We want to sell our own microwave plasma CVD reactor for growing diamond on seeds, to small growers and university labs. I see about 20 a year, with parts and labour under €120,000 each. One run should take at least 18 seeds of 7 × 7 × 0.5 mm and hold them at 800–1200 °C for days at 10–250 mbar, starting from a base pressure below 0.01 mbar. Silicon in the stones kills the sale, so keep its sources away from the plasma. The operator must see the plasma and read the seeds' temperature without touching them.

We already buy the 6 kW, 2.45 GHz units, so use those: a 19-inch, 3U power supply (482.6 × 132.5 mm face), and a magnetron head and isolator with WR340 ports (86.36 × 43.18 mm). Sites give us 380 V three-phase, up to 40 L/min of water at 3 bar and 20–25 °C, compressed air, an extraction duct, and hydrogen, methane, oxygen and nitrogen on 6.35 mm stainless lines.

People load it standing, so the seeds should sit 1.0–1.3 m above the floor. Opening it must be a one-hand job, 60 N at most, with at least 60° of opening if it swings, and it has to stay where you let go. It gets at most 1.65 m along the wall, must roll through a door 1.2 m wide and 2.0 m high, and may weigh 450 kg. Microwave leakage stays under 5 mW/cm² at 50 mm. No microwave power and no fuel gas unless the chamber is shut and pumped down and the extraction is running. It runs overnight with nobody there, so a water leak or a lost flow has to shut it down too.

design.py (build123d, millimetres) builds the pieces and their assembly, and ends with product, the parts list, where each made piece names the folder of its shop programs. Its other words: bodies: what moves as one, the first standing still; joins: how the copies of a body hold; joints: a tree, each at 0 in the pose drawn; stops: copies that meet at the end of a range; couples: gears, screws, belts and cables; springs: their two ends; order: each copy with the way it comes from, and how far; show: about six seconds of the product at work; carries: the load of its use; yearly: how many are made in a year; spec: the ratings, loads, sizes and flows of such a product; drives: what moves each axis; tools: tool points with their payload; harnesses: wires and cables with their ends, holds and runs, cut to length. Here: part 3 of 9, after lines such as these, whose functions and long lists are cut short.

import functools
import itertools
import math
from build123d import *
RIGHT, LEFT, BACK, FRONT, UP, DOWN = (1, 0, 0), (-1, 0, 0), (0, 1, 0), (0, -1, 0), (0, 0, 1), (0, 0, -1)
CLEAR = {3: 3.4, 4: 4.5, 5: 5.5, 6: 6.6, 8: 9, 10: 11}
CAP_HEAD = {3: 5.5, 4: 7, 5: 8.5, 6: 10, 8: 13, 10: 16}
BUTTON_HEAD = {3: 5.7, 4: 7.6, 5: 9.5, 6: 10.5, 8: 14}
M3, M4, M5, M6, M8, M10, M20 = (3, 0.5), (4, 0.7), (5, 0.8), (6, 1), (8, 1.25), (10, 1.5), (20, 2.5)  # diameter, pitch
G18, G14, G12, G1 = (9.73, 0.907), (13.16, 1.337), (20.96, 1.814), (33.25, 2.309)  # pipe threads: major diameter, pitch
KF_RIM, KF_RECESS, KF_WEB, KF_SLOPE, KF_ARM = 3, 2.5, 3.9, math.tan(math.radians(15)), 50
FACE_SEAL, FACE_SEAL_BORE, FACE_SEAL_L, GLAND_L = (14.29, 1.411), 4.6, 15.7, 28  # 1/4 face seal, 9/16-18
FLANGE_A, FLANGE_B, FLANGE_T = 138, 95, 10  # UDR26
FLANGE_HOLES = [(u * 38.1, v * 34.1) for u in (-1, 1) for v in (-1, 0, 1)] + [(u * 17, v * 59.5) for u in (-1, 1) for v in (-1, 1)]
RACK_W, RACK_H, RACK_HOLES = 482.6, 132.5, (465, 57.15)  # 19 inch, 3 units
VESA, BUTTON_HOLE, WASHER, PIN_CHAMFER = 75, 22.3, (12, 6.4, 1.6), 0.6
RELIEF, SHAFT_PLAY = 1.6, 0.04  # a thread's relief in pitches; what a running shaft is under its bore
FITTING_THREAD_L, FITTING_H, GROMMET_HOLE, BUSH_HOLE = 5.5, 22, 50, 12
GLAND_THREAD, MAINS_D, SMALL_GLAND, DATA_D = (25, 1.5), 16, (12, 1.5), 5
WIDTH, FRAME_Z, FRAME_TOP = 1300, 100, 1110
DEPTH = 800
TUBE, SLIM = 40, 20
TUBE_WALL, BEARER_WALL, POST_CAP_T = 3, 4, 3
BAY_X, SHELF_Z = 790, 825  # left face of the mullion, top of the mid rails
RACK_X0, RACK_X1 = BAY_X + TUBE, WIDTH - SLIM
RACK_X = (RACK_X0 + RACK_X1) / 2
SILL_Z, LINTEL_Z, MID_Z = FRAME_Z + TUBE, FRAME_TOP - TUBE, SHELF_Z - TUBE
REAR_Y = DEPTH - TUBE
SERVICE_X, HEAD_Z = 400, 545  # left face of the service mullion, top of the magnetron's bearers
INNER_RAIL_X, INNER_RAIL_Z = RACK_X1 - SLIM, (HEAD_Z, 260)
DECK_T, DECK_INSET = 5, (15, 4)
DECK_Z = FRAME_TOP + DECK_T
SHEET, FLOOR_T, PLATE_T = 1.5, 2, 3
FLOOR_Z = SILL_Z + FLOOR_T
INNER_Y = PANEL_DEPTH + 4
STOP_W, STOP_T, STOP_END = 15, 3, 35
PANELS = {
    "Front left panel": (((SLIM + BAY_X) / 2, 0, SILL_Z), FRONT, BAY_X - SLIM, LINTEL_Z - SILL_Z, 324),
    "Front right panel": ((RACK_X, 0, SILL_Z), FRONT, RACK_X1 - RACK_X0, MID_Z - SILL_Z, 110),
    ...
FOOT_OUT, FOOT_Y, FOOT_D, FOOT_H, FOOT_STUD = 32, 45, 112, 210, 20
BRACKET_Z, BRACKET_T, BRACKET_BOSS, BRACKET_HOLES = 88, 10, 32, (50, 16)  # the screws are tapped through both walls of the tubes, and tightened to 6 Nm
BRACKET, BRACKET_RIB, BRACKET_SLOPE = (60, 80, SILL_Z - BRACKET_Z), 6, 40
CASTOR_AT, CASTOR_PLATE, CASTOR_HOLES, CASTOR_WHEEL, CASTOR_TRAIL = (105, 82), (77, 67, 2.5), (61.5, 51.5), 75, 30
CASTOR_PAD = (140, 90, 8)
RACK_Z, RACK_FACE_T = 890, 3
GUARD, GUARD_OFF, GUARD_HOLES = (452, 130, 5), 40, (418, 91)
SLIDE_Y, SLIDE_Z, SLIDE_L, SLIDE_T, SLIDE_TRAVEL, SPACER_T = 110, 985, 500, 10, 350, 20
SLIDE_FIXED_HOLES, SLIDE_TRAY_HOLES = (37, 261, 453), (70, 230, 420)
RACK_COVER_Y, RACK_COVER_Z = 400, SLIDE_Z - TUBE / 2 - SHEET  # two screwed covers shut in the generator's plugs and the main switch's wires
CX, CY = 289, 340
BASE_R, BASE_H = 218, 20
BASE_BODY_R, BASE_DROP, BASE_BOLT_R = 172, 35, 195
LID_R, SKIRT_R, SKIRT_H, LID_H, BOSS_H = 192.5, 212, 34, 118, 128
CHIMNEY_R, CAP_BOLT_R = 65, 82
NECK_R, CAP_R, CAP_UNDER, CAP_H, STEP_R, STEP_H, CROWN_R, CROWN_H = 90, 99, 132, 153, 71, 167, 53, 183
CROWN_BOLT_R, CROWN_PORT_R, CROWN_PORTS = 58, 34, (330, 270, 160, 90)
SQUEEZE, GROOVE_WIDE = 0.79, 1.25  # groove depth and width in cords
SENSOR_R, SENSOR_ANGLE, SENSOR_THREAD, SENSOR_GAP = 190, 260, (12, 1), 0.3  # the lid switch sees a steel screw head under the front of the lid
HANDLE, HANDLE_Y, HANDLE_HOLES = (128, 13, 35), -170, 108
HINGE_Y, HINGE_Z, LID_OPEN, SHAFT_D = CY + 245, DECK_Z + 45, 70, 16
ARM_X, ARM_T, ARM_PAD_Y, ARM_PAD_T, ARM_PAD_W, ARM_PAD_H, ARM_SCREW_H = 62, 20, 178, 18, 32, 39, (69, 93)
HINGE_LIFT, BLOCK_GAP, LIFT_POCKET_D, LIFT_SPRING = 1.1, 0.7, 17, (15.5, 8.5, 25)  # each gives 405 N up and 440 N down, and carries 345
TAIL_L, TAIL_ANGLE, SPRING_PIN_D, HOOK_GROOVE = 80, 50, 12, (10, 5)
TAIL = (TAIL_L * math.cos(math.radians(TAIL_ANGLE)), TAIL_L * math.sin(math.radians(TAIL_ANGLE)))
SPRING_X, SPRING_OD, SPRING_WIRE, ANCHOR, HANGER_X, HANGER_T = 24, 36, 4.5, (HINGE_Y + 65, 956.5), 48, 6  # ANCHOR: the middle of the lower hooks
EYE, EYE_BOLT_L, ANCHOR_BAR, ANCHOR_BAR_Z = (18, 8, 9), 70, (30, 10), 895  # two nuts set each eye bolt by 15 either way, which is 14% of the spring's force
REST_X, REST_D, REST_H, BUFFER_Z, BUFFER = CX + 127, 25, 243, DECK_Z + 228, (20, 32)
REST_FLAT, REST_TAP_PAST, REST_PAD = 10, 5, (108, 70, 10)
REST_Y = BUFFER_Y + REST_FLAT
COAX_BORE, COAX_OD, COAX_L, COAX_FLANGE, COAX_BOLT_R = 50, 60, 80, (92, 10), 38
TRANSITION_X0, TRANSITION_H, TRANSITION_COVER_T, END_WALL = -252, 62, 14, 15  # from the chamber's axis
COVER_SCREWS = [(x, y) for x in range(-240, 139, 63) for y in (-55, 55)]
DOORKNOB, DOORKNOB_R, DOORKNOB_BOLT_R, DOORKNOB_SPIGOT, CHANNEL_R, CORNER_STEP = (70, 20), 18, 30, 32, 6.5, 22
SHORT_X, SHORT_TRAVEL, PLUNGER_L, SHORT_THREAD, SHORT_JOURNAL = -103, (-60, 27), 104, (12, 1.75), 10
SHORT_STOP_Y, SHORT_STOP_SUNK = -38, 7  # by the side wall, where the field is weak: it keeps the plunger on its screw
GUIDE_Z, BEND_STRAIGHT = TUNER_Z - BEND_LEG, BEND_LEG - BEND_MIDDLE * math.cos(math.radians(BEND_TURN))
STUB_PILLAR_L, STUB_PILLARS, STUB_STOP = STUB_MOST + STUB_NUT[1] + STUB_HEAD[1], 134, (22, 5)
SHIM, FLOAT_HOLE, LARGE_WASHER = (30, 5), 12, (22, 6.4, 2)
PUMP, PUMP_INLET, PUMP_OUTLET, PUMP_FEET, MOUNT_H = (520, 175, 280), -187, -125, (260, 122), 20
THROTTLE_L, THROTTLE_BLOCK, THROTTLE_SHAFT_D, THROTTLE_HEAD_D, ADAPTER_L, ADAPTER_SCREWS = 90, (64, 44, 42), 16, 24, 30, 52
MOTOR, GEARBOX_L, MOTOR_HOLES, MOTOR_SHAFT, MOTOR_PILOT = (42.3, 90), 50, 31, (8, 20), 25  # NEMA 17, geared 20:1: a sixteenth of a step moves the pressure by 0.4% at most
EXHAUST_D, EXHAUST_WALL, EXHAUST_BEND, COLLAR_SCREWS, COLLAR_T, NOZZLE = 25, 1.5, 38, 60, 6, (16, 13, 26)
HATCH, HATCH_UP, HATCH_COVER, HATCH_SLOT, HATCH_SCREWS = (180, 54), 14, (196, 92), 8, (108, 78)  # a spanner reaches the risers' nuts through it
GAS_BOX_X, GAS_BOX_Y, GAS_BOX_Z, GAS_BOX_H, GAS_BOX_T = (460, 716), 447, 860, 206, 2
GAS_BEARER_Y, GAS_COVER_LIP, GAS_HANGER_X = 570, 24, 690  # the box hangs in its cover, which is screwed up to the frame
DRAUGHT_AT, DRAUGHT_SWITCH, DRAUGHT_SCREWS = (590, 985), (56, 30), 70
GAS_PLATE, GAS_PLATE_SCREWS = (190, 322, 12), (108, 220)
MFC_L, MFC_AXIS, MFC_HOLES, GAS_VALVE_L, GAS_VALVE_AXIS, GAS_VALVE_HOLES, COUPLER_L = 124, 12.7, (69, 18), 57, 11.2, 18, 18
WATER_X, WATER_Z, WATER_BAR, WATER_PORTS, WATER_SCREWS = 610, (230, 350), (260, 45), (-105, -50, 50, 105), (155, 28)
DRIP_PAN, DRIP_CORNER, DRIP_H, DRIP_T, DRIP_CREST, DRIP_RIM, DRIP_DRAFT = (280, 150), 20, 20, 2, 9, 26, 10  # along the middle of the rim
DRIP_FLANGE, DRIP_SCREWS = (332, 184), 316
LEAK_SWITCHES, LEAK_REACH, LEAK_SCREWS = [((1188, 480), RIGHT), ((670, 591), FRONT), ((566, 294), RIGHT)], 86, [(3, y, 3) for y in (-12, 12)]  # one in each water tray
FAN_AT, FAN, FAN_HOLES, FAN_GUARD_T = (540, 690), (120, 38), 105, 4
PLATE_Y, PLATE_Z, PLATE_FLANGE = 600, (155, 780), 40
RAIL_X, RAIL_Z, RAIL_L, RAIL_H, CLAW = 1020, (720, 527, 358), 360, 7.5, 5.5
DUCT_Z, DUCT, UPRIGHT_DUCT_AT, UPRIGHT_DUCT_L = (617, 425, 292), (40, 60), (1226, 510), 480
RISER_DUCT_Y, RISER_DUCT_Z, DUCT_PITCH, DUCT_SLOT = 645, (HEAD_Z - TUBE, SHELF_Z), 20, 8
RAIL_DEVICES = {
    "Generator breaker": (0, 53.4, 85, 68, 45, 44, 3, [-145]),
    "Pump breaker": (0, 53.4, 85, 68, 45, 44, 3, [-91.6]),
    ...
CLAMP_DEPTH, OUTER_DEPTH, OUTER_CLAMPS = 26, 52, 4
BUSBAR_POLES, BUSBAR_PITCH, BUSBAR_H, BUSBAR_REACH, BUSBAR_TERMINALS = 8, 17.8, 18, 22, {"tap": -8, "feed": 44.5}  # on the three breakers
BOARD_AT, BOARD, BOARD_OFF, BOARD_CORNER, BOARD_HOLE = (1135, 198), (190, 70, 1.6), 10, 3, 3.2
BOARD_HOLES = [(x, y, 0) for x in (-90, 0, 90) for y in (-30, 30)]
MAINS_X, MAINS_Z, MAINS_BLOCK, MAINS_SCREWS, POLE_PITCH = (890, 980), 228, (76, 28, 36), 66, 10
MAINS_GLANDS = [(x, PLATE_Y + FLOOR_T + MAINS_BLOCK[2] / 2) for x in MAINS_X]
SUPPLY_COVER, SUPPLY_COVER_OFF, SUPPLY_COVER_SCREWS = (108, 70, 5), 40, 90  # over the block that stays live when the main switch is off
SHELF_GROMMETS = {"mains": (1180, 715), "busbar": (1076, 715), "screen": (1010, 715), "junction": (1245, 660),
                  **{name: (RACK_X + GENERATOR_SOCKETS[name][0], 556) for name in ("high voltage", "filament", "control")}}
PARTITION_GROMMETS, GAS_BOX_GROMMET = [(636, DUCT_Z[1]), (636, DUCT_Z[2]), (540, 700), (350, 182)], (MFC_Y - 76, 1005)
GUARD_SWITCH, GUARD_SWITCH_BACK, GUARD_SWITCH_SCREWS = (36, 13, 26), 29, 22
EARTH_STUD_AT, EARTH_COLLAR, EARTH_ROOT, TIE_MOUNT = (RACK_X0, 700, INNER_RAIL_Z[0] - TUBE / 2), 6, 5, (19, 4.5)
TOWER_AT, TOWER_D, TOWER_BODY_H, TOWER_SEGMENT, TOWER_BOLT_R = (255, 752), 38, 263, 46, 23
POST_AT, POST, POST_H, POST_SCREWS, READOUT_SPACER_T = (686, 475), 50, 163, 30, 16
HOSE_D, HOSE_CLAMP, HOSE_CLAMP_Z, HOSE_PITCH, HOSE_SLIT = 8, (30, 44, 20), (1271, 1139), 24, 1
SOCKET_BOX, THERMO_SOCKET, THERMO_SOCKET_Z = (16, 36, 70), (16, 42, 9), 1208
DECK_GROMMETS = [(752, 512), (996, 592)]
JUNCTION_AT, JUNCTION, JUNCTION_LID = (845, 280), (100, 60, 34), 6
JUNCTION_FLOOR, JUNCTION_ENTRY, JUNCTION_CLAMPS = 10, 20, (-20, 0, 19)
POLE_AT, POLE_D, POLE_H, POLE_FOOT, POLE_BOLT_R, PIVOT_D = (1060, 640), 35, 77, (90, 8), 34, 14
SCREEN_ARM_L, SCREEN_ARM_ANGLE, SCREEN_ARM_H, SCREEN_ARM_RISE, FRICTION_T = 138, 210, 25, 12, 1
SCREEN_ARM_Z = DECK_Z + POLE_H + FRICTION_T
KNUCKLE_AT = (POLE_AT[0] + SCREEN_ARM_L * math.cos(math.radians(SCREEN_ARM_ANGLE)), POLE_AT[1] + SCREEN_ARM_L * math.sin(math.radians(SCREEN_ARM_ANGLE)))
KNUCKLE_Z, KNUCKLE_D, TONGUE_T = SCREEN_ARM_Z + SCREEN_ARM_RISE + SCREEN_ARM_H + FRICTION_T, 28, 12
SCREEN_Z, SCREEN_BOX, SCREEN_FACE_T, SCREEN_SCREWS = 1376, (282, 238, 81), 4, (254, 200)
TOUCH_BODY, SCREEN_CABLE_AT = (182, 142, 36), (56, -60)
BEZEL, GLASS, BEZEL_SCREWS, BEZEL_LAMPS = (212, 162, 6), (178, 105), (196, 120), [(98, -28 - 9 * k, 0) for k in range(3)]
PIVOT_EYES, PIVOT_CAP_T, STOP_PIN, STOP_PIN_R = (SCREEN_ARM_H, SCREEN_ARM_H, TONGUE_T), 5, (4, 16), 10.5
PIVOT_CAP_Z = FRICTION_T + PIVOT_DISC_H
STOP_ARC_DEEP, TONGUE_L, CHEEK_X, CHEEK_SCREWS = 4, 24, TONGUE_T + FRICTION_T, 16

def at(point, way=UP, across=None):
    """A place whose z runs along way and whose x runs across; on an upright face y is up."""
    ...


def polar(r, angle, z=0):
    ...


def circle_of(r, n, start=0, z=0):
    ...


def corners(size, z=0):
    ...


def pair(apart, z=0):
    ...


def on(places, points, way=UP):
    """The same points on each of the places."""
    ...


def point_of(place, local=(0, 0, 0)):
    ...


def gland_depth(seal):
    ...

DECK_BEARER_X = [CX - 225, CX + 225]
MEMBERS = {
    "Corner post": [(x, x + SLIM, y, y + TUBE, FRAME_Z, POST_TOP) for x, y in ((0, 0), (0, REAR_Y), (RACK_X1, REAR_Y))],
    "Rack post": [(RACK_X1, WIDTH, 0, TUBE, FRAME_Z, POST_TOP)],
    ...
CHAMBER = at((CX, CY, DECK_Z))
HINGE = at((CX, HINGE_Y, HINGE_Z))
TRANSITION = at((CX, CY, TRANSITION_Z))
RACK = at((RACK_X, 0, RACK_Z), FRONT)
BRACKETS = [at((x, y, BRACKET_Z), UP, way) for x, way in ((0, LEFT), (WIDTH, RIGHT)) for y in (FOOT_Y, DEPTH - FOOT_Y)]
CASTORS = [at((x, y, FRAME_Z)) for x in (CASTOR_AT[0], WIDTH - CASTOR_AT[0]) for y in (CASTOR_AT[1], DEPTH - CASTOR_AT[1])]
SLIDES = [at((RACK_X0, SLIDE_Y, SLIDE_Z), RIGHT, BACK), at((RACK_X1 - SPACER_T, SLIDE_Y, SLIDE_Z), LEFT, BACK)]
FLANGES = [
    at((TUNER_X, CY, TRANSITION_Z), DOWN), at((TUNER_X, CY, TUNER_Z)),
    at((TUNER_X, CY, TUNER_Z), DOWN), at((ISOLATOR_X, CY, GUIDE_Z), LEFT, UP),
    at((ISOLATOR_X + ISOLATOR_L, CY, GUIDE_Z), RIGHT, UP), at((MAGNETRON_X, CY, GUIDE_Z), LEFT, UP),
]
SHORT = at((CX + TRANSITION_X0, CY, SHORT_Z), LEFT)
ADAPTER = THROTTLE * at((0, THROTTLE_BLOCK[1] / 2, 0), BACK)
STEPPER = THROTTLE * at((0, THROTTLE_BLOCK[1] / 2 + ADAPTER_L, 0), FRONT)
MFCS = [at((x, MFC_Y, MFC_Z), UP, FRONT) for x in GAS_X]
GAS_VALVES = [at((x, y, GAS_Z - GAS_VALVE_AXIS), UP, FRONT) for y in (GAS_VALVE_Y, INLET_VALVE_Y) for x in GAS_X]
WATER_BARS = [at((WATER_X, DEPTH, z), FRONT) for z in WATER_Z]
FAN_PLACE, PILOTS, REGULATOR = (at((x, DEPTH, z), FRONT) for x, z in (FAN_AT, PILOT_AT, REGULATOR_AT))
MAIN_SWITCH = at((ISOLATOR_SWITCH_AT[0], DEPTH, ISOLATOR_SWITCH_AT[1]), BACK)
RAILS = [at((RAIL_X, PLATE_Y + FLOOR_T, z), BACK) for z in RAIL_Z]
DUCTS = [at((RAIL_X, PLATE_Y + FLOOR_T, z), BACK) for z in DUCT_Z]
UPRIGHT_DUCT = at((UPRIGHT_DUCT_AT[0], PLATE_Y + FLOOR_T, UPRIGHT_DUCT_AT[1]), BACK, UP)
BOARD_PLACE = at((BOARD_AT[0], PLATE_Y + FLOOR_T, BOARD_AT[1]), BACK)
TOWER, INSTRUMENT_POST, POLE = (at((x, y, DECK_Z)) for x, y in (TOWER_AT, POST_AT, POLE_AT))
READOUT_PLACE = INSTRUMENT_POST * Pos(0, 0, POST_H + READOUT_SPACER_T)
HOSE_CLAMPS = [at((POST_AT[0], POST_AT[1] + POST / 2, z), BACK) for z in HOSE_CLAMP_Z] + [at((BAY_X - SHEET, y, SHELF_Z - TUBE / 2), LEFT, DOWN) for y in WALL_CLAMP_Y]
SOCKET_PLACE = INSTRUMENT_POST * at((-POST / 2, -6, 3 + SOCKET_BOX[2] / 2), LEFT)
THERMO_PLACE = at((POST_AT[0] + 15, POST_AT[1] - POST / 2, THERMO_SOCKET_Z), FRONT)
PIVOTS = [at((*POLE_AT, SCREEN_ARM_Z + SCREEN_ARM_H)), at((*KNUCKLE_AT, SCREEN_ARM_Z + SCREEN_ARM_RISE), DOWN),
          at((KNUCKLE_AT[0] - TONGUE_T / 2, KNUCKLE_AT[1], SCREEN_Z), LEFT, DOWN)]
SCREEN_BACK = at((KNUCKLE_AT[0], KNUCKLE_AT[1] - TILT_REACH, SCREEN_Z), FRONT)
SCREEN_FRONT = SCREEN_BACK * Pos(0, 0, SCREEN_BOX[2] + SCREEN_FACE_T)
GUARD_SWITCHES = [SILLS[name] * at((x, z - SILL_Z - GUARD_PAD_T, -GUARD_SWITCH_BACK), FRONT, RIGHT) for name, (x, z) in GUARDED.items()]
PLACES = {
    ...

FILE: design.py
    "Mains gland": [at((x, y, FLOOR_Z)) for x, y in MAINS_GLANDS], "Gland nut": [at((x, y, SILL_Z), DOWN) for x, y in MAINS_GLANDS],
    "Supply block": [at((x, PLATE_Y + FLOOR_T, MAINS_Z), BACK) for x in MAINS_X],
    "Cover standoff": on(at((MAINS_X[0], PLATE_Y + FLOOR_T, MAINS_Z), BACK), pair(SUPPLY_COVER_SCREWS)), "Supply cover": [at((MAINS_X[0], PLATE_Y + FLOOR_T + SUPPLY_COVER_OFF, MAINS_Z), BACK)],
    "Busbar": [RAILS[0] * Pos(RAIL_DEVICES["Pump breaker"][-1][0] - BUSBAR_PITCH / 2, RAIL_DEVICES["Pump breaker"][2] / 2, RAIL_H - CLAW + CLAMP_DEPTH)],
    "Main switch": [MAIN_SWITCH], "Main switch handle": [MAIN_SWITCH],
    "Shelf grommet": [at((x, y, SHELF_Z)) for x, y in SHELF_GROMMETS.values()] + [at((GAS_BOX_X[1], *GAS_BOX_GROMMET), LEFT)],
    "Partition grommet": [at((BAY_X, y, z), LEFT) for y, z in PARTITION_GROMMETS] + [at((*SHELF_GROMMETS[name], RACK_COVER_Z)) for name in ("screen", "junction")],
    # On the deck
    "Tower body": [TOWER],
    **{f"{colour} lamp": [TOWER * Pos(0, 0, TOWER_BODY_H + k * TOWER_SEGMENT)] for k, colour in enumerate(("Green", "Amber", "Red"))},
    "Instrument post": [INSTRUMENT_POST], "Readout spacer": [INSTRUMENT_POST * Pos(0, 0, POST_H)],
    "Pyrometer readout": [READOUT_PLACE], "Readout display": [READOUT_PLACE],
    "Hose clamp": HOSE_CLAMPS, "Sensor socket": [SOCKET_PLACE], "Thermocouple socket": [THERMO_PLACE],
    "Deck grommet": [at((x, y, FRAME_TOP)) for x, y in DECK_GROMMETS],
    "Deck bush": [at((x, y, FRAME_TOP), DOWN) for x, y in (TOWER_AT, POST_AT, (JUNCTION_AT[0] + JUNCTION_ENTRY, JUNCTION_AT[1]))],
    "Junction lid": [at((*JUNCTION_AT, DECK_Z + JUNCTION[2] - JUNCTION_LID))],
    "Junction box": [at((*JUNCTION_AT, DECK_Z))],
    "Screen pole": [POLE], "Screen arm": [at((*POLE_AT, SCREEN_ARM_Z), UP, polar(1, SCREEN_ARM_ANGLE))],
    "Screen knuckle": [at((*KNUCKLE_AT, KNUCKLE_Z))],
    "Friction washer": [pivot * Pos(0, 0, z) for pivot, eye in zip(PIVOTS, PIVOT_EYES) for z in (-eye - FRICTION_T, 0)],
    "Stop pin": [pin for pivot, eye in zip(PIVOTS, PIVOT_EYES) for pin in on(pivot, pair(2 * STOP_PIN_R, 3 - eye))],
    "Pivot spring": on(PIVOTS, [(0, 0, FRICTION_T)]), "Pivot cap": on(PIVOTS, [(0, 0, PIVOT_CAP_Z)]),
    "Tilt bracket": [SCREEN_BACK], "Screen plate": [SCREEN_BACK], "Screen box": [SCREEN_BACK],
    "Screen gland": on(SCREEN_BACK, [(*SCREEN_CABLE_AT, 0)], DOWN), "Screen gland nut": on(SCREEN_BACK, [(*SCREEN_CABLE_AT, 3)]),
    "Screen insert": on(SCREEN_BACK, corners(SCREEN_SCREWS, SCREEN_BOX[2])),
    "Screen face": [SCREEN_BACK * Pos(0, 0, SCREEN_BOX[2])], "Touch panel": [SCREEN_FRONT], "Touch glass": [SCREEN_FRONT],
}

CAP, BUTTON, SUNK, SET = "ISO4762", "ISO7380", "ISO10642", "ISO4026"
RAIL_STATIONS = (100, DEPTH / 2, DEPTH - 100)
FLANGE_BOLTS = [(x, y, FLANGE_T) for x, y in FLANGE_HOLES]
# Screws: standard, thread, length, places. Those of the hinge, the pivots, the short, the throttle, the fan and the pump go in with thread locker.
# Tube walls and sheets that are tapped are 2.8 pitches thick or more.
SCREWS = {
    "Bracket screw": (CAP, 6, 30, on(BRACKETS, [(BRACKET_T, y, FRAME_Z + TUBE / 2 - BRACKET_Z + z) for y, z, _ in corners(BRACKET_HOLES)], RIGHT)),
    "Castor screw": (BUTTON, 8, 10, on(CASTORS, corners(CASTOR_HOLES, -CASTOR_PLATE[2]), DOWN)),
    "Floor screw": (BUTTON, 5, 10, [at((x, y, FLOOR_Z)) for x in (50, 360, 870, 1240) for y in (30, DEPTH - 30)] + [at((760, 30, FLOOR_Z))]),
    "Partition screw": (BUTTON, 5, 10, [at((BAY_X - SHEET, y, z - TUBE / 2), LEFT) for y in (150, DEPTH - 180) for z in (*INNER_RAIL_Z, SHELF_Z)]),
    "Shelf screw": (BUTTON, 5, 10, [at((x, y, SHELF_Z + FLOOR_T)) for x in (BAY_X + SLIM / 2, WIDTH - SLIM / 2) for y in RAIL_STATIONS]),
    "Deck screw": (SUNK, 5, 12, [at((x, y, DECK_Z)) for x in range(50, WIDTH, 300) for y in (TUBE / 2, DEPTH - TUBE / 2)]
                   + [at((x, y, DECK_Z)) for x in (*DECK_BEARER_X, BAY_X + TUBE / 2) for y in (180, DEPTH - 180)]),
    "Service panel screw": (BUTTON, 5, 10, [at((x + TUBE / 2, DEPTH + PLATE_T, z), BACK) for x in (SERVICE_X, BAY_X) for z in range(185, 1100, 210)]),
    "Rear plate screw": (BUTTON, 5, 10, [at((RACK_X + x, DEPTH + FLOOR_T, z - TUBE / 2), BACK) for x in (-200, 0, 200) for z in (SHELF_Z, FRAME_TOP)]),
    "Rack screw": (BUTTON, 6, 12, on(RACK, corners(RACK_HOLES, RACK_FACE_T))),
    "Rack cover screw": (BUTTON, 5, 10, [at((x, y, RACK_COVER_Z), DOWN) for x in (RACK_X0 - SLIM / 2, WIDTH - SLIM / 2) for y in (450, 720)]
                         + [at((WIDTH + SHEET, y, z), RIGHT) for y in (430, 740) for z in (SHELF_Z - TUBE / 2, SLIDE_Z)]),
    "Guard screw": (BUTTON, 6, 16, on(RACK, corners(GUARD_HOLES, RACK_FACE_T + GUARD_OFF + GUARD[2] + WASHER[2]))),
    "Slide screw": (BUTTON, 4, 8, on(SLIDES[0], [(x, 0, 1.2) for x in SLIDE_FIXED_HOLES])),
    "Spacer screw": (BUTTON, 4, 25, on(SLIDES[1], [(x, 0, 1.2) for x in SLIDE_FIXED_HOLES])),
    "Tray screw": (BUTTON, 4, 6, on(SLIDES, [(x, 0, SLIDE_T + SHEET) for x in SLIDE_TRAY_HOLES])),
    "Base screw": (CAP, 6, 16, on(CHAMBER, circle_of(BASE_BOLT_R, 8, 22.5, -DECK_T), DOWN)),
    "Cap screw": (CAP, 6, 30, on(CHAMBER, circle_of(CAP_BOLT_R, 8, 22.5, CAP_H - 6.5))),
    "Crown screw": (CAP, 5, 12, on(CHAMBER, circle_of(CROWN_BOLT_R, 6, 30, STEP_H + 4))),
    "Handle screw": (CAP, 5, 30, on(CHAMBER * Pos(0, HANDLE_Y, LID_H), pair(HANDLE_HOLES, 20))),
    "Target screw": (SUNK, 6, 10, on(CHAMBER, [polar(SENSOR_R, SENSOR_ANGLE, BASE_H)], DOWN)),
    "Arm screw": (CAP, 8, 30, on(CHAMBER, [(side * ARM_X, ARM_PAD_Y + ARM_PAD_T, z) for side in (-1, 1) for z in ARM_SCREW_H], BACK)),
    "Hinge set screw": (SET, 5, 8, on(HINGE, [(side * ARM_X, 0, SHAFT_D / 2 + 8) for side in (-1, 1)] + [(side * ARM_X, TAIL[0], TAIL[1] + SPRING_PIN_D / 2 + 8) for side in (-1, 1)])),
    "Block screw": (CAP, 6, 45, on(PLACES["Hinge spring"], [(0, 0, -DECK_T - HINGE_LIFT)], DOWN)),
    "Rest screw": (CAP, 10, 35, [at((REST_X, REST_Y, FRAME_TOP - REST_PAD[2]), DOWN)]),
    "Upper coax screw": (CAP, 6, 20, on(CHAMBER, circle_of(COAX_BOLT_R, 6, 0, -BASE_DROP - COAX_FLANGE[1]), DOWN)),
    "Lower coax screw": (CAP, 6, 20, on(PLACES["Coaxial tube"], circle_of(COAX_BOLT_R, 6, 0, COAX_FLANGE[1]))),
    "Transition screw": (CAP, 6, 25, on(PLACES["Transition cover"], [(x, y, TRANSITION_COVER_T) for x, y in COVER_SCREWS])),
    "Doorknob screw": (CAP, 4, 25, on(TRANSITION, circle_of(DOORKNOB_BOLT_R, 3, 60), DOWN)),
    "Short stop screw": (CAP, 6, 16, on(TRANSITION, [(SHORT_X - SHORT_TRAVEL[0] + M6[0] / 2, SHORT_STOP_Y, SHORT_STOP_SUNK)], DOWN)),
    "Knob set screw": (SET, 4, 6, [SHORT * at((0, SHORT_JOURNAL / 2 + 5.98, 6), BACK)]),
    "Stub stop screw": (BUTTON, 5, 12, on(PLACES["Stub stop"], pair(STUB_PILLARS, STUB_STOP[1]))),
    "Flange screw": (CAP, 6, 20, on([FLANGES[k] for k in (0, 3, 4, 5)], FLANGE_BOLTS)),
    "Flange bolt": (CAP, 6, 30, on(FLANGES[2], FLANGE_BOLTS)),
    "Isolator screw": (CAP, 6, 20, on(PLACES["Large washer"][:2], [(0, 0, LARGE_WASHER[2])])),
    "Magnetron screw": (CAP, 6, 20, on(PLACES["Large washer"][2:], [(0, 0, LARGE_WASHER[2])])),
    "Adapter screw": (CAP, 4, 40, on(ADAPTER, pair(ADAPTER_SCREWS, ADAPTER_L))),
    "Motor screw": (CAP, 3, 10, on(STEPPER, corners((MOTOR_HOLES, MOTOR_HOLES), 6))),
    "Throttle set screw": (SET, 5, 8, [ADAPTER * at((0, MOTOR_SHAFT[0] / 2 + 7.5, 18), BACK)]),
    "Pump screw": (CAP, 8, 20, on(PLACES["Vacuum pump"], corners(PUMP_FEET, 12))),
    "Collar screw": (BUTTON, 5, 12, on(PLACES["Exhaust collar"], pair(COLLAR_SCREWS, COLLAR_T))),
    "Controller screw": (CAP, 4, 10, on(MFCS, corners(MFC_HOLES, -6)[::3], DOWN)),
    "Gas valve screw": (CAP, 5, 12, on(GAS_VALVES, corners((GAS_VALVE_HOLES, GAS_VALVE_HOLES), -7.5)[::3], DOWN)),
    "Gas manifold screw": (CAP, 4, 10, on(PLACES["Gas manifold"], pair(108, -6), DOWN)),
    "Gas plate screw": (BUTTON, 5, 10, on(PLACES["Gas plate"], corners(GAS_PLATE_SCREWS, -GAS_BOX_T), DOWN)),
    "Gas box screw": (BUTTON, 4, 8, on(at((sum(GAS_BOX_X) / 2, DEPTH, GAS_BOX_Z + 133), BACK), corners((230, 70), PLATE_T))),
    "Gas hatch screw": (BUTTON, 4, 10, on(PLACES["Gas hatch cover"], [(x, HATCH_SCREWS[1] / 2, z) for x, _, z in pair(HATCH_SCREWS[0], GAS_BOX_T)])),
    "Gas cover screw": (BUTTON, 4, 8, [at((x + way[0] * GAS_BOX_T, y, GAS_BOX_Z + GAS_BOX_H - 10), way) for x, way in zip(GAS_BOX_X, (LEFT, RIGHT)) for y in (540, 650)]),
    "Gas hanger screw": (BUTTON, 5, 10, [at((x, y, LINTEL_Z - GAS_BOX_T), DOWN) for x in (DECK_BEARER_X[1], GAS_HANGER_X) for y in (GAS_BEARER_Y, DEPTH - TUBE / 2)]),
    "Gas door screw": (BUTTON, 4, 8, [at((x + way[0] * GAS_BOX_T, GAS_BOX_Y + 13, GAS_BOX_Z + z), way) for x, way in zip(GAS_BOX_X, (LEFT, RIGHT)) for z in (50, 140)]),
    "Extraction switch screw": (BUTTON, 4, 8, on(PLACES["Extraction switch"], pair(DRAUGHT_SCREWS, 3))),
    "Riser screw": (CAP, 5, 40, on(PLACES["Riser strap"], pair(108, PLATE_T))),
    "Water manifold screw": (BUTTON, 6, 12, on(WATER_BARS, corners(WATER_SCREWS, -PLATE_T)[::3], DOWN)),
    "Drip tray screw": (BUTTON, 4, 6, on(PLACES["Drip tray"], pair(DRIP_SCREWS, DRIP_T))),
    "Leak switch screw": (BUTTON, 4, 8, on(PLACES["Leak switch"], LEAK_SCREWS)),
    "Fan screw": (CAP, 4, 45, on(FAN_PLACE, corners((FAN_HOLES, FAN_HOLES), FAN[1] + FAN_GUARD_T))),
    "Air screw": (BUTTON, 4, 10, on(PILOTS, pair(100, -PLATE_T), DOWN) + on(REGULATOR, pair(30, -PLATE_T), DOWN)),
    "Mounting plate screw": (BUTTON, 6, 16, on(PLACES["Plate washer"], [(0, 0, LARGE_WASHER[2])])),
    "Rail screw": (BUTTON, 4, 6, on(RAILS, pair(RAIL_L - 20, 1)) + on(DUCTS, pair(RAIL_L - 40, 2)) + on(UPRIGHT_DUCT, pair(UPRIGHT_DUCT_L - 40, 2))),
    "Supply block screw": (BUTTON, 4, 8, on(PLACES["Supply block"], pair(MAINS_SCREWS, 4))),
    "Supply cover screw": (BUTTON, 4, 12, on(PLACES["Supply cover"], pair(SUPPLY_COVER_SCREWS, SUPPLY_COVER[2]))),

    "Duct screw": (BUTTON, 4, 8, on(PLACES["Riser duct"], pair(RISER_DUCT_Z[1] - RISER_DUCT_Z[0] - 40, 2))),
    "Guard switch screw": (CAP, 4, 40, on(GUARD_SWITCHES, pair(GUARD_SWITCH_SCREWS, GUARD_SWITCH[2]))),
    "Board screw": (BUTTON, 3, 6, on(BOARD_PLACE * Pos(0, 0, BOARD_OFF + BOARD[2]), BOARD_HOLES)),
    "Main switch screw": (BUTTON, 4, 10, on(MAIN_SWITCH, corners((60, 60), FLOOR_T))),
    "Tower screw": (BUTTON, 4, 10, on(TOWER, circle_of(TOWER_BOLT_R, 4, 45, 5.5))),
    "Post screw": (CAP, 6, 16, on(INSTRUMENT_POST, pair(POST_SCREWS, -DECK_T), DOWN)),
    "Readout screw": (CAP, 4, 30, on(READOUT_PLACE * Pos(0, 15, 0), pair(30, 4))),
    "Hose clamp screw": (CAP, 5, 30, on(HOSE_CLAMPS, [(0, 0, HOSE_CLAMP[2])])),
    "Socket screw": (CAP, 4, 20, on(SOCKET_PLACE, [(0, y, SOCKET_BOX[0] - 4) for y in (-8, 26)])),
    "Thermocouple screw": (BUTTON, 3, 16, on(THERMO_PLACE, [(0, 0, THERMO_SOCKET[2])])),
    "Junction screw": (BUTTON, 4, 12, on(PLACES["Junction box"], [(x, 0, -DECK_T) for x in (0, 40)], DOWN)),
    "Pole screw": (SUNK, 6, 16, on(POLE, circle_of(POLE_BOLT_R, 3, 0, POLE_FOOT[1]))),
    "Pivot screw": (SUNK, 6, 16, on(PIVOTS, [(0, 0, PIVOT_CAP_Z + PIVOT_CAP_T)])),
    "Cheek screw": (SUNK, 5, 16, on(SCREEN_BACK, [(CHEEK_X, y, 0) for y, _, _ in pair(CHEEK_SCREWS)])),
    "Bracket plate screw": (BUTTON, 4, 8, on(SCREEN_BACK, corners((VESA, VESA), 3))),
    "Screen screw": (BUTTON, 6, 12, on(SCREEN_FRONT, corners(SCREEN_SCREWS))),
    "Bezel screw": (BUTTON, 4, 8, on(SCREEN_FRONT, corners(BEZEL_SCREWS, -SCREEN_FACE_T), DOWN)),
}
PLACES["Flange nut"] = on(FLANGES[1], FLANGE_BOLTS)
PLACES.update({name: screw[3] for name, screw in SCREWS.items()})


# ================================================================ Features
ADD, CUT = Mode.ADD, Mode.SUBTRACT


def lathe(profile, mode=ADD, place=Location()):
    """Revolves a profile of (r, z), or (r, z, corner radius), about the place's z."""
    with BuildSketch() as sketch:
        Polygon(*[p[:2] for p in profile], align=None)
        for p in profile:
            if len(p) > 2:
                fillet(sketch.vertices().sort_by_distance((p[0], p[1], 0))[0], p[2])
    revolve(place * (Plane.XZ * sketch.sketch), Axis(place), mode=mode)


def prism(outline, z0, z1, mode=ADD):
    """Extrudes an outline of (x, y), or (x, y, corner radius)."""
    with BuildSketch(Plane.XY.offset(z0)) as sketch:
        Polygon(*[p[:2] for p in outline], align=None)
        for p in outline:
            if len(p) > 2:
                fillet(sketch.vertices().sort_by_distance((p[0], p[1], 0))[0], p[2])
    extrude(sketch.sketch, z1 - z0, dir=UP, mode=mode)


def spots(places):
    return [p if isinstance(p, Location) else Pos(*p) for p in (places or [(0, 0, 0)])]


def raised(outline, z0, z1, places, mode):
    """Extrudes a sketch from z0 to z1 on each place."""
    solid = extrude(Pos(0, 0, z0) * outline, z1 - z0, dir=UP, mode=Mode.PRIVATE)
    add([place * solid for place in spots(places)], mode=mode)


def block(wide, long, z0, z1, places=None, mode=ADD, r=0):
    with BuildSketch() as sketch:
        RectangleRounded(wide, long, r) if r else Rectangle(wide, long)
    raised(sketch.sketch, z0, z1, places, mode)


def disc(d, z0, z1, places=None, mode=ADD, inside=0):
    with BuildSketch() as sketch:
        Circle(d / 2)
        if inside:
            Circle(inside / 2, mode=CUT)
    raised(sketch.sketch, z0, z1, places, mode)


def bore(d, z0, z1, places=None, inside=0):
    disc(d, z0, z1, places, CUT, inside)


def hexagon(flats, z0, z1, places=None, mode=ADD):
    with BuildSketch() as sketch:
        RegularPolygon(flats / 2, 6, major_radius=False)
    raised(sketch.sketch, z0, z1, places, mode)


def slot(long, wide, z0, z1, places=None, mode=CUT):
    with BuildSketch() as sketch:
        SlotOverall(long, wide)
    raised(sketch.sketch, z0, z1, places, mode)


def arc_slot(radii, start, end, z0, z1, mode=CUT, grown=0, places=None):
    """A channel between two radii with round ends, whose middles lie at the two angles."""
    with BuildSketch() as sketch:
        with BuildLine(mode=Mode.PRIVATE) as path:
            CenterArc((0, 0), sum(radii) / 2, start, end - start)
        SlotArc(path.edges()[0], radii[1] - radii[0] + 2 * grown)
    raised(sketch.sketch, z0, z1, places, mode)


def thread_relief(thread, shoulder, way=-1, pitches=1.4):
    """The groove in which an outside thread ends, or the plain nose with which it reaches the floor of a tapped hole."""
    bore(thread[0] + 1, *sorted((shoulder, shoulder + way * RELIEF * thread[1])), inside=thread[0] - pitches * thread[1])


def seal_groove(seal, place):
    """Face gland under the plane at which the mate bears; the ring hugs its inner wall."""
    bore(round(seal[0] + 2 * GROOVE_WIDE * seal[1], 1), -gland_depth(seal), 0, [place], inside=seal[0] - 0.2)


def seen_from(piece, places):
    """Places of the product in the coordinates of a piece's first copy."""
    home = PLACES[piece][0].inverse()
    return [home * place for place in (PLACES[places] if isinstance(places, str) else places)]


def screws_in(part, piece, screw):
    """Those of the screws that reach the piece, in its coordinates."""
    box, found = part.bounding_box(), []
    for place in seen_from(piece, screw):
        head, tip = point_of(place, (0, 0, -0.1)), point_of(place, (0, 0, -SCREWS[screw][2]))
        if all(min(a, b) < high and max(a, b) > low for a, b, low, high in zip(head, tip, box.min, box.max)):
            found.append(place)
    return found


def tap(builder, piece, *screws, past=3):
    for screw in screws:
        kind, d, long, _ = SCREWS[screw]
        if places := screws_in(builder.part, piece, screw):
            bore(d, -long - past, 10 if kind == SET else 0, places)


def countersink(d, places):
    for place in places:
        lathe([(0, 0), (1.12 * d, 0), (0, -1.12 * d)], CUT, place)


def drill(builder, piece, *screws, sunk=0):
    """Clearance holes, countersunk for such heads; sunk: the height of a counterbore over the seat."""
    for screw in screws:
        kind, d, long, _ = SCREWS[screw]
        if places := screws_in(builder.part, piece, screw):
            bore(CLEAR[d], -long, 0, places)
            if sunk:
                bore((CAP_HEAD if kind == CAP else BUTTON_HEAD)[d] + 1, 0, sunk, places)
            countersink(d, places * (kind == SUNK))


def folded(wide, long, t, legs):
    """Sheet whose outer face is z = 0, with flanges folded to -z at a radius of one thickness; legs: outside heights at +x, +y, -x, -y."""
    x1, y1, x0, y0 = (side * (size / 2 - 2 * t * bool(leg)) for side, size, leg in zip((1, 1, -1, -1), (wide, long, wide, long), legs))
    block(x1 - x0, y1 - y0, -t, 0, [((x0 + x1) / 2, (y0 + y1) / 2, 0)])
    rim = [Vector(x1, y0), Vector(x1, y1), Vector(x0, y1), Vector(x0, y0)]
    for k, (out, leg) in enumerate(zip((RIGHT, BACK, LEFT, FRONT), legs)):
        if leg:
            run = (rim[(k + 1) % 4] - rim[k]).normalized()
            start, end = rim[k] + run * 0.5 * bool(legs[k - 1]), rim[(k + 1) % 4] - run * 0.5 * bool(legs[(k + 1) % 4])
            with BuildSketch(Plane(origin=start - Vector(0, 0, 2 * t), x_dir=out, z_dir=-run)) as section:
                Circle(2 * t)
                Circle(t, mode=CUT)
                Rectangle(2 * t, 2 * t, align=Align.MIN, mode=Mode.INTERSECT)
                with Locations((t, 0)):
                    Rectangle(t, leg - 2 * t, align=(Align.MIN, Align.MAX))
            extrude(section.sketch, (end - start).length, dir=run)


def bent_tube(points, d, wall, radius):
    with BuildLine(mode=Mode.PRIVATE) as path:
        FilletPolyline(*points, radius=radius)
    with BuildSketch(Plane(origin=points[0], z_dir=Vector(points[1]) - Vector(points[0]))) as section:
        Circle(d / 2)
        Circle(d / 2 - wall, mode=CUT)
    sweep(section.sketch, path.wire())


def kf_end(size, long, place=Location(), inside=None):
    """An ISO-KF flange whose face is the place's z = 0, with its tube."""
    outside, recess, tube, clear = size
    clear = inside or clear
    lathe([(clear / 2, KF_RECESS), (recess / 2, KF_RECESS), (recess / 2, 0), (outside / 2, 0), (outside / 2, KF_RIM),
           (tube / 2, KF_RIM + KF_SLOPE * (outside - tube) / 2), (tube / 2, long), (clear / 2, long)], place=place)


def face_seal_end(long, place):
    """A 1/4 face seal male end: the bead's top is the place's z = 0."""
    r, thread = FACE_SEAL_BORE / 2, FACE_SEAL[0] / 2
    lathe([(r, 0.4), (3.3, 0.4), (3.8, 0), (4.05, 0), (4.55, 0.4), (6.1, 0.4), (6.1, 4.8), (thread, 5.6), (thread, long), (r, long)], place=place)


def vent_slots(columns, rows, middle_at, z0, z1):
    slot(60, 6, z0, z1, [(middle_at[0] + 72 * (i - (columns - 1) / 2), middle_at[1] + 14 * (j - (rows - 1) / 2), 0) for i in range(columns) for j in range(rows)])


# ================================================================ Standard parts
@functools.cache
def make_screw(kind, d, long):
    tip = [(0, -long), (0.4 * d, -long), (d / 2, -long + 0.1 * d)]
    with BuildPart() as screw:
        if kind == CAP:
            top = d
            lathe(tip + [(d / 2, 0), (CAP_HEAD[d] / 2, 0), (CAP_HEAD[d] / 2, 0.9 * d), (CAP_HEAD[d] / 2 - 0.1 * d, d), (0, d)])
        elif kind == BUTTON:
            top, r = 0.55 * d, BUTTON_HEAD[d] / 2
            lathe(tip + [(d / 2, 0), (r, 0), (r, 0.15 * top), (0.8 * r, 0.6 * top), (0.45 * r, top), (0, top)])
        elif kind == SUNK:
            top = 0
            lathe(tip + [(d / 2, -0.62 * d), (1.12 * d, 0), (0, 0)])
        else:
            top = 0
            lathe(tip + [(d / 2, 0), (0, 0)])
        hexagon({CAP: 0.8, SET: 0.5}.get(kind, 0.62) * d, top - 0.4 * d, top, mode=CUT)
    return screw.part


def make_nut(d, flats, high):
    with BuildPart() as nut:
        hexagon(flats, 0, high)
        lathe([(d / 2, 0), (0.48 * flats, 0), (0.6 * flats, 0.07 * flats), (0.6 * flats, high - 0.07 * flats), (0.48 * flats, high), (d / 2, high)], Mode.INTERSECT)
    return nut.part


def make_ring(outside, inside, high):
    with BuildPart() as ring:
        disc(outside, 0, high, inside=inside)
    return ring.part


def make_pin(d, z0, z1):
    with BuildPart() as pin:
        disc(d, z0, z1)
        chamfer(pin.edges().filter_by(GeomType.CIRCLE), PIN_CHAMFER)
    return pin.part


def make_disc_spring(size, high):
    """Its rim is down."""
    (outside, inside, t), flat = size, 0.4
    with BuildPart() as spring:
        lathe([(outside / 2, 0), (outside / 2, t), (inside / 2 + flat, high), (inside / 2, high), (inside / 2, high - t), (outside / 2 - flat, 0)])
    return spring.part


def make_o_ring(seal):
    with BuildPart() as ring:
        Torus((seal[0] + seal[1]) / 2, seal[1] / 2)
    return ring.part


def make_push_in(thread, hose):
    """Straight push-in water fitting with a sleeve that supports the hose; the hexagon seats on z = 0."""
    flats = max(hose + 6, 17 if thread == G14 else 14)
    with BuildPart() as fitting:
        disc(thread[0], -FITTING_THREAD_L, 0)
        hexagon(flats, 0, 6)
        disc(hose + 5.5, 6, FITTING_H - 3)
        disc(hose + 2.5, FITTING_H - 3, FITTING_H - 1.5)
        disc(hose + 5.5, FITTING_H - 1.5, FITTING_H)
        bore(hose, 6, FITTING_H, inside=0.75 * hose)
        bore(0.75 * hose - 1, -FITTING_THREAD_L, FITTING_H)
    return fitting.part


def make_compression_fitting(thread, hose):
    """Its nut squeezes the hose onto a support sleeve, so that it can't blow off."""
    with BuildPart() as fitting:
        disc(thread[0], -FITTING_THREAD_L, 0)
        hexagon(hose + 7, 0, 6)
        disc(hose + 4, 6, 9)
        hexagon(hose + 7, 9, FITTING_H)
        bore(hose, 6, FITTING_H, inside=0.75 * hose)
        bore(0.75 * hose - 1, -FITTING_THREAD_L, FITTING_H)
    return fitting.part


def make_grommet(hole, sheet):
    with BuildPart() as grommet:
        r = hole / 2
        lathe([(r - 3, -2), (r + 4, -2), (r + 4, 0), (r, 0), (r, sheet), (r + 4, sheet), (r + 3, sheet + 2), (r - 3, sheet + 2)])
    return grommet.part


def make_deck_bush():
    """Four barbed fingers spring out over the deck."""
    r, grip = BUSH_HOLE / 2 - 0.1, DECK_T + 0.15
    with BuildPart() as bush:
        lathe([(4.75, 1.5, 0.6), (7.25, 1.5), (7.25, 0), (r, 0), (r, -grip), (r + 0.5, -grip), (r - 0.3, -grip - 1.5), (4.75, -grip - 1.5)])
        block(2 * BUSH_HOLE, 1.5, -grip - 1.5, 0, [Rot(0, 0, 45), Rot(0, 0, 135)], CUT)
    return bush.part


# ================================================================ Frame
def tube_section(name):
    """The axis that it lies along, its sizes in x, y and z, and its section's width, height, wall and corner radius."""
    box = MEMBERS[name][0]
    size = [box[k + 1] - box[k] for k in (0, 2, 4)]
    along, wall = size.index(max(size)), BEARER_WALL if name == "Pump bearer" else TUBE_WALL
    return along, size, size[(along + 1) % 3], size[(along + 2) % 3], wall, wall + 0.5


def frame_tube(name):
    """A sawn tube about its middle, with the holes of all that is fastened to it."""
    along, size, wide, high, wall, r = tube_section(name)
    with BuildPart() as tube:
        with BuildSketch((Plane.YZ, Plane.ZX, Plane.XY)[along]):
            RectangleRounded(wide, high, r)
            RectangleRounded(wide - 2 * wall, high - 2 * wall, r - wall, mode=CUT)
        extrude(amount=size[along] / 2, both=True)
        tap(tube, name, "Bracket screw", "Floor screw", "Partition screw", "Shelf screw", "Deck screw", "Service panel screw", "Rear plate screw",
            "Rack screw", "Slide screw", "Spacer screw", "Magnetron screw", "Mounting plate screw", "Duct screw", "Guard switch screw", "Hose clamp screw",
            "Gas hanger screw", "Rack cover screw", past=1)
        for piece, d, z0, z1 in (("Panel pin", 6, -5, 0), ("Earth stud", 6, -EARTH_ROOT - 1, 0), ("Pump mount", 8, -FLOOR_T - 6, -FLOOR_T)):
            inside = [p for p in seen_from(name, piece) if all(abs(v) < s / 2 for v, s in zip(point_of(p, (0, 0, (z0 + z1) / 2)), size))]
            if inside:
                bore(d, z0, z1, inside)
    return tube.part


def make_corner_post():
    return frame_tube("Corner post")


def make_rack_post():
    return frame_tube("Rack post")


def make_front_bottom_rail():
    return frame_tube("Front bottom rail")


def make_rear_bottom_rail():
    return frame_tube("Rear bottom rail")


def make_front_top_rail():
    return frame_tube("Front top rail")


def make_rear_top_rail():
    return frame_tube("Rear top rail")


def make_front_mullion():
    return frame_tube("Front mullion")


def make_rear_mullion():
    return frame_tube("Rear mullion")


def make_front_mid_rail():
    return frame_tube("Front mid rail")


def make_rear_mid_rail():
    return frame_tube("Rear mid rail")


def make_side_bottom_rail():
    return frame_tube("Side bottom rail")


def make_left_top_rail():
    return frame_tube("Left top rail")


def make_right_top_rail():
    return frame_tube("Right top rail")


def make_right_mid_rail():
    return frame_tube("Right mid rail")


def make_right_inner_rail():
    return frame_tube("Right inner rail")


def make_slide_rail():
    return frame_tube("Slide rail")


def make_right_slide_rail():
    return frame_tube("Right slide rail")


def make_bay_bottom_rail():
    return frame_tube("Bay bottom rail")


def make_bay_inner_rail():
    return frame_tube("Bay inner rail")


def make_bay_mid_rail():
    return frame_tube("Bay mid rail")


def make_bay_top_rail():
    return frame_tube("Bay top rail")


def make_pump_bearer():
    return frame_tube("Pump bearer")


def make_deck_bearer():
    return frame_tube("Deck bearer")


def make_hinge_bearer():
    return frame_tube("Hinge bearer")


def make_gas_box_bearer():
    return frame_tube("Gas box bearer")


def make_magnetron_bearer():
    return frame_tube("Magnetron bearer")


def make_isolator_bearer():
    """The washers bear inside its upper wall."""
    seats = seen_from("Isolator bearer", PLACES["Large washer"][:2])
    with BuildPart() as bearer:
        add(frame_tube("Isolator bearer"))
        bore(FLOAT_HOLE, -TUBE_WALL, 0, seats)
        bore(LARGE_WASHER[0] + 2, 0, TUBE, seats)
    return bearer.part


def make_post_cap():
    with BuildPart() as cap:
        block(SLIM, TUBE, 0, POST_CAP_T, r=TUBE_WALL + 0.5)
    return cap.part


def make_castor_pad():
    """Lies in the corner between two bottom rails."""
    with BuildPart() as pad:
        block(*CASTOR_PAD[:2], -CASTOR_PAD[2] / 2, CASTOR_PAD[2] / 2, [(SLIM + CASTOR_PAD[0] / 2 - CASTOR_AT[0], TUBE + CASTOR_PAD[1] / 2 - CASTOR_AT[1], 0)], r=8)
        bore(8, -CASTOR_PAD[2] / 2, CASTOR_PAD[2] / 2, corners(CASTOR_HOLES))
    return pad.part


def make_rest_pad():
    """Lies in the corner between two bearers, and takes the push of the open lid off the deck."""
    with BuildPart() as pad:
        block(*REST_PAD[:2], 0, REST_PAD[2], r=8)
        drill(pad, "Rest pad", "Rest screw")
    return pad.part


def panel_stop(panel):
    with BuildPart() as stop:
        block(STOP_W, STOP_T, 0, PANELS[panel][3] - 2 * STOP_END, [(0, STOP_T / 2, 0)])
    return stop.part


def make_long_panel_stop():
    return panel_stop("Front left panel")


def make_short_panel_stop():
    return panel_stop("Front right panel")


def make_spring_hanger():
    front, top, foot, half = HINGE_Y + TUBE / 2 - ANCHOR[0], FRAME_TOP - 6 - ANCHOR[1], ANCHOR_BAR_Z - 5 - ANCHOR[1], ANCHOR_BAR[0] / 2 + 4
    with BuildPart() as hanger:
        prism([(front, top), (front, top - 34), (-half, foot, 4), (half, foot, 4), (half, top, 5)], 0, HANGER_T)
    return hanger.part


def make_anchor_bar():
    with BuildPart() as bar:
        block(2 * HANGER_X - HANGER_T, ANCHOR_BAR[0], 0, ANCHOR_BAR[1])
        bore(CLEAR[8], 0, ANCHOR_BAR[1], pair(2 * SPRING_X))
    return bar.part


def make_eye_bolt():
    outside, inside, wide = EYE
    with BuildPart() as bolt:
        disc(M8[0], -EYE_BOLT_L, -inside / 2 - 2)
        disc(outside, -wide / 2, wide / 2, [at((0, 0, 0), BACK)], inside=inside)
    return bolt.part


def make_foot_bracket():
    """An angle with two ribs, and a boss for the foot's stud between them."""
    reach, wide, high = BRACKET
    inner, boss, corner = wide / 2 - BRACKET_RIB, BRACKET_BOSS / 2, 5.5
    with BuildPart() as bracket:
        with BuildSketch(Plane.XZ):
            Polygon((0, 0), (reach, 0), (reach, BRACKET_T), (reach - (high - BRACKET_T) / math.tan(math.radians(BRACKET_SLOPE)), high), (0, high), align=None)
        extrude(amount=wide / 2, both=True)
        prism([(BRACKET_T, -inner, corner), (reach, -inner), (reach, inner), (BRACKET_T, inner, corner)], BRACKET_BOSS, high, CUT)
        prism([(BRACKET_T, -inner, corner), (reach, -inner), (reach, inner), (BRACKET_T, inner, corner), (BRACKET_T, boss, corner), (FOOT_OUT, boss),
               (FOOT_OUT, -boss), (BRACKET_T, -boss, corner)], BRACKET_T, BRACKET_BOSS, CUT)
        disc(BRACKET_BOSS, 0, BRACKET_BOSS, [(FOOT_OUT, 0, 0)])
        bore(FOOT_STUD, 0, BRACKET_BOSS, [(FOOT_OUT, 0, 0)])
        drill(bracket, "Foot bracket", "Bracket screw", sunk=corner)
    return bracket.part


def make_levelling_foot():
    with BuildPart() as foot:
        lathe([(0, 0), (FOOT_D / 2, 0), (FOOT_D / 2, 8, 3), (20, 24), (17, 30), (8, 30), (8, 16), (0, 16)])
    return foot.part


def make_foot_stud():
    with BuildPart() as stud:
        lathe([(0, 16), (8, 16), (8, 32), (FOOT_STUD / 2, 32), (FOOT_STUD / 2, FOOT_H - 1.5), (FOOT_STUD / 2 - 1.5, FOOT_H), (0, FOOT_H)])
        hexagon(22, 32, 44)
    return stud.part


def make_castor_plate():
    with BuildPart() as plate:
        block(*CASTOR_PLATE[:2], -CASTOR_PLATE[2], 0, r=6)
        bore(8.2, -CASTOR_PLATE[2], 0, corners(CASTOR_HOLES))
        lathe([(0, -2), (18, -2), (23, -6.5), (5, -6.5), (5, -14.2), (8, -14.2), (6, -16.5), (0, -16.5)])  # upper race and king pin
    return plate.part


def make_castor_fork():
    axle = at((-CASTOR_TRAIL, 0, CASTOR_WHEEL / 2 - FRAME_Z), BACK)
    with BuildPart() as fork:
        with BuildSketch(Plane.XZ):
            Polygon((22, -11), (22, -20), (-22, -71), (-39, -69), (-40, -58), (-25, -11), align=None)
        extrude(amount=21.5, both=True)
        block(120, 38, -90, -14, mode=CUT)
        lathe([(0, -11), (25, -11), (23, -6.6), (0, -6.6)])
        bore(10.2, -14, -6)
        disc(8, -22, 22, [axle])
        hexagon(13, 21.5, 26.5, [axle, axle * Rot(180, 0, 0)])
    return fork.part


def make_castor_wheel():
    r = CASTOR_WHEEL / 2
    with BuildPart() as wheel:
        lathe([(4.1, -18.8), (10, -18.8), (10, -8), (27, -8), (28, -16), (r, -16, 5), (r, 16, 5), (28, 16), (27, 8), (10, 8), (10, 18.8), (4.1, 18.8)],
              place=at((-CASTOR_TRAIL, 0, r - FRAME_Z), BACK))
    return wheel.part


# ================================================================ Sheets and panels
FLOOR_DEPTH = DEPTH - 2 * INNER_Y


def make_left_floor():
    with BuildPart() as floor:
        block(BAY_X - SLIM - 4, FLOOR_DEPTH, 0, FLOOR_T, r=3)
        block(TUBE + 10, TUBE + 10, 0, FLOOR_T, seen_from("Left floor", [at((SERVICE_X + TUBE / 2, DEPTH - TUBE / 2, SILL_Z))]), CUT, r=3)
        bore(CLEAR[8], -FLOOR_T, 0, seen_from("Left floor", "Pump mount"))
        bore(CLEAR[6], -FLOOR_T, 0, seen_from("Left floor", "Earth stud"))
        vent_slots(3, 10, (250, -200), 0, FLOOR_T)
        drill(floor, "Left floor", "Floor screw")
        tap(floor, "Left floor", "Drip tray screw", "Leak switch screw")
    return floor.part


def make_right_floor():
    with BuildPart() as floor:
        block(RACK_X1 - RACK_X0 - 4, FLOOR_DEPTH, 0, FLOOR_T, r=3)
        bore(GLAND_THREAD[0] + 0.5, -FLOOR_T, 0, seen_from("Right floor", "Mains gland"))
        bore(CLEAR[6], -FLOOR_T, 0, seen_from("Right floor", "Earth stud"))
        vent_slots(3, 10, (0, -200), 0, FLOOR_T)
        drill(floor, "Right floor", "Floor screw")
        tap(floor, "Right floor", "Drip tray screw", "Leak switch screw")
    return floor.part


def make_partition():
    with BuildPart() as sheet:
        block(REAR_Y - TUBE - 6, LINTEL_Z - FLOOR_Z - 2, 0, SHEET, r=3)
        block(TUBE + 6, 2 * TUBE + 6, 0, SHEET, seen_from("Partition", [at((BAY_X, CY, HEAD_Z), LEFT)]), CUT, r=3)
        block(FLANGE_A + 12, FLANGE_B + 12, 0, SHEET, seen_from("Partition", [at((BAY_X, CY, GUIDE_Z), LEFT)]), CUT, r=8)
        bore(GROMMET_HOLE, 0, SHEET, seen_from("Partition", PLACES["Partition grommet"][:-2]))
        drill(sheet, "Partition", "Partition screw", "Duct screw", "Hose clamp screw")
    return sheet.part


def make_shelf():
    with BuildPart() as shelf:
        block(WIDTH - BAY_X - 4, REAR_Y - TUBE - 4, 0, FLOOR_T, r=3)
        bore(GROMMET_HOLE, 0, FLOOR_T, seen_from("Shelf", "Shelf grommet"))
        drill(shelf, "Shelf", "Shelf screw")
    return shelf.part
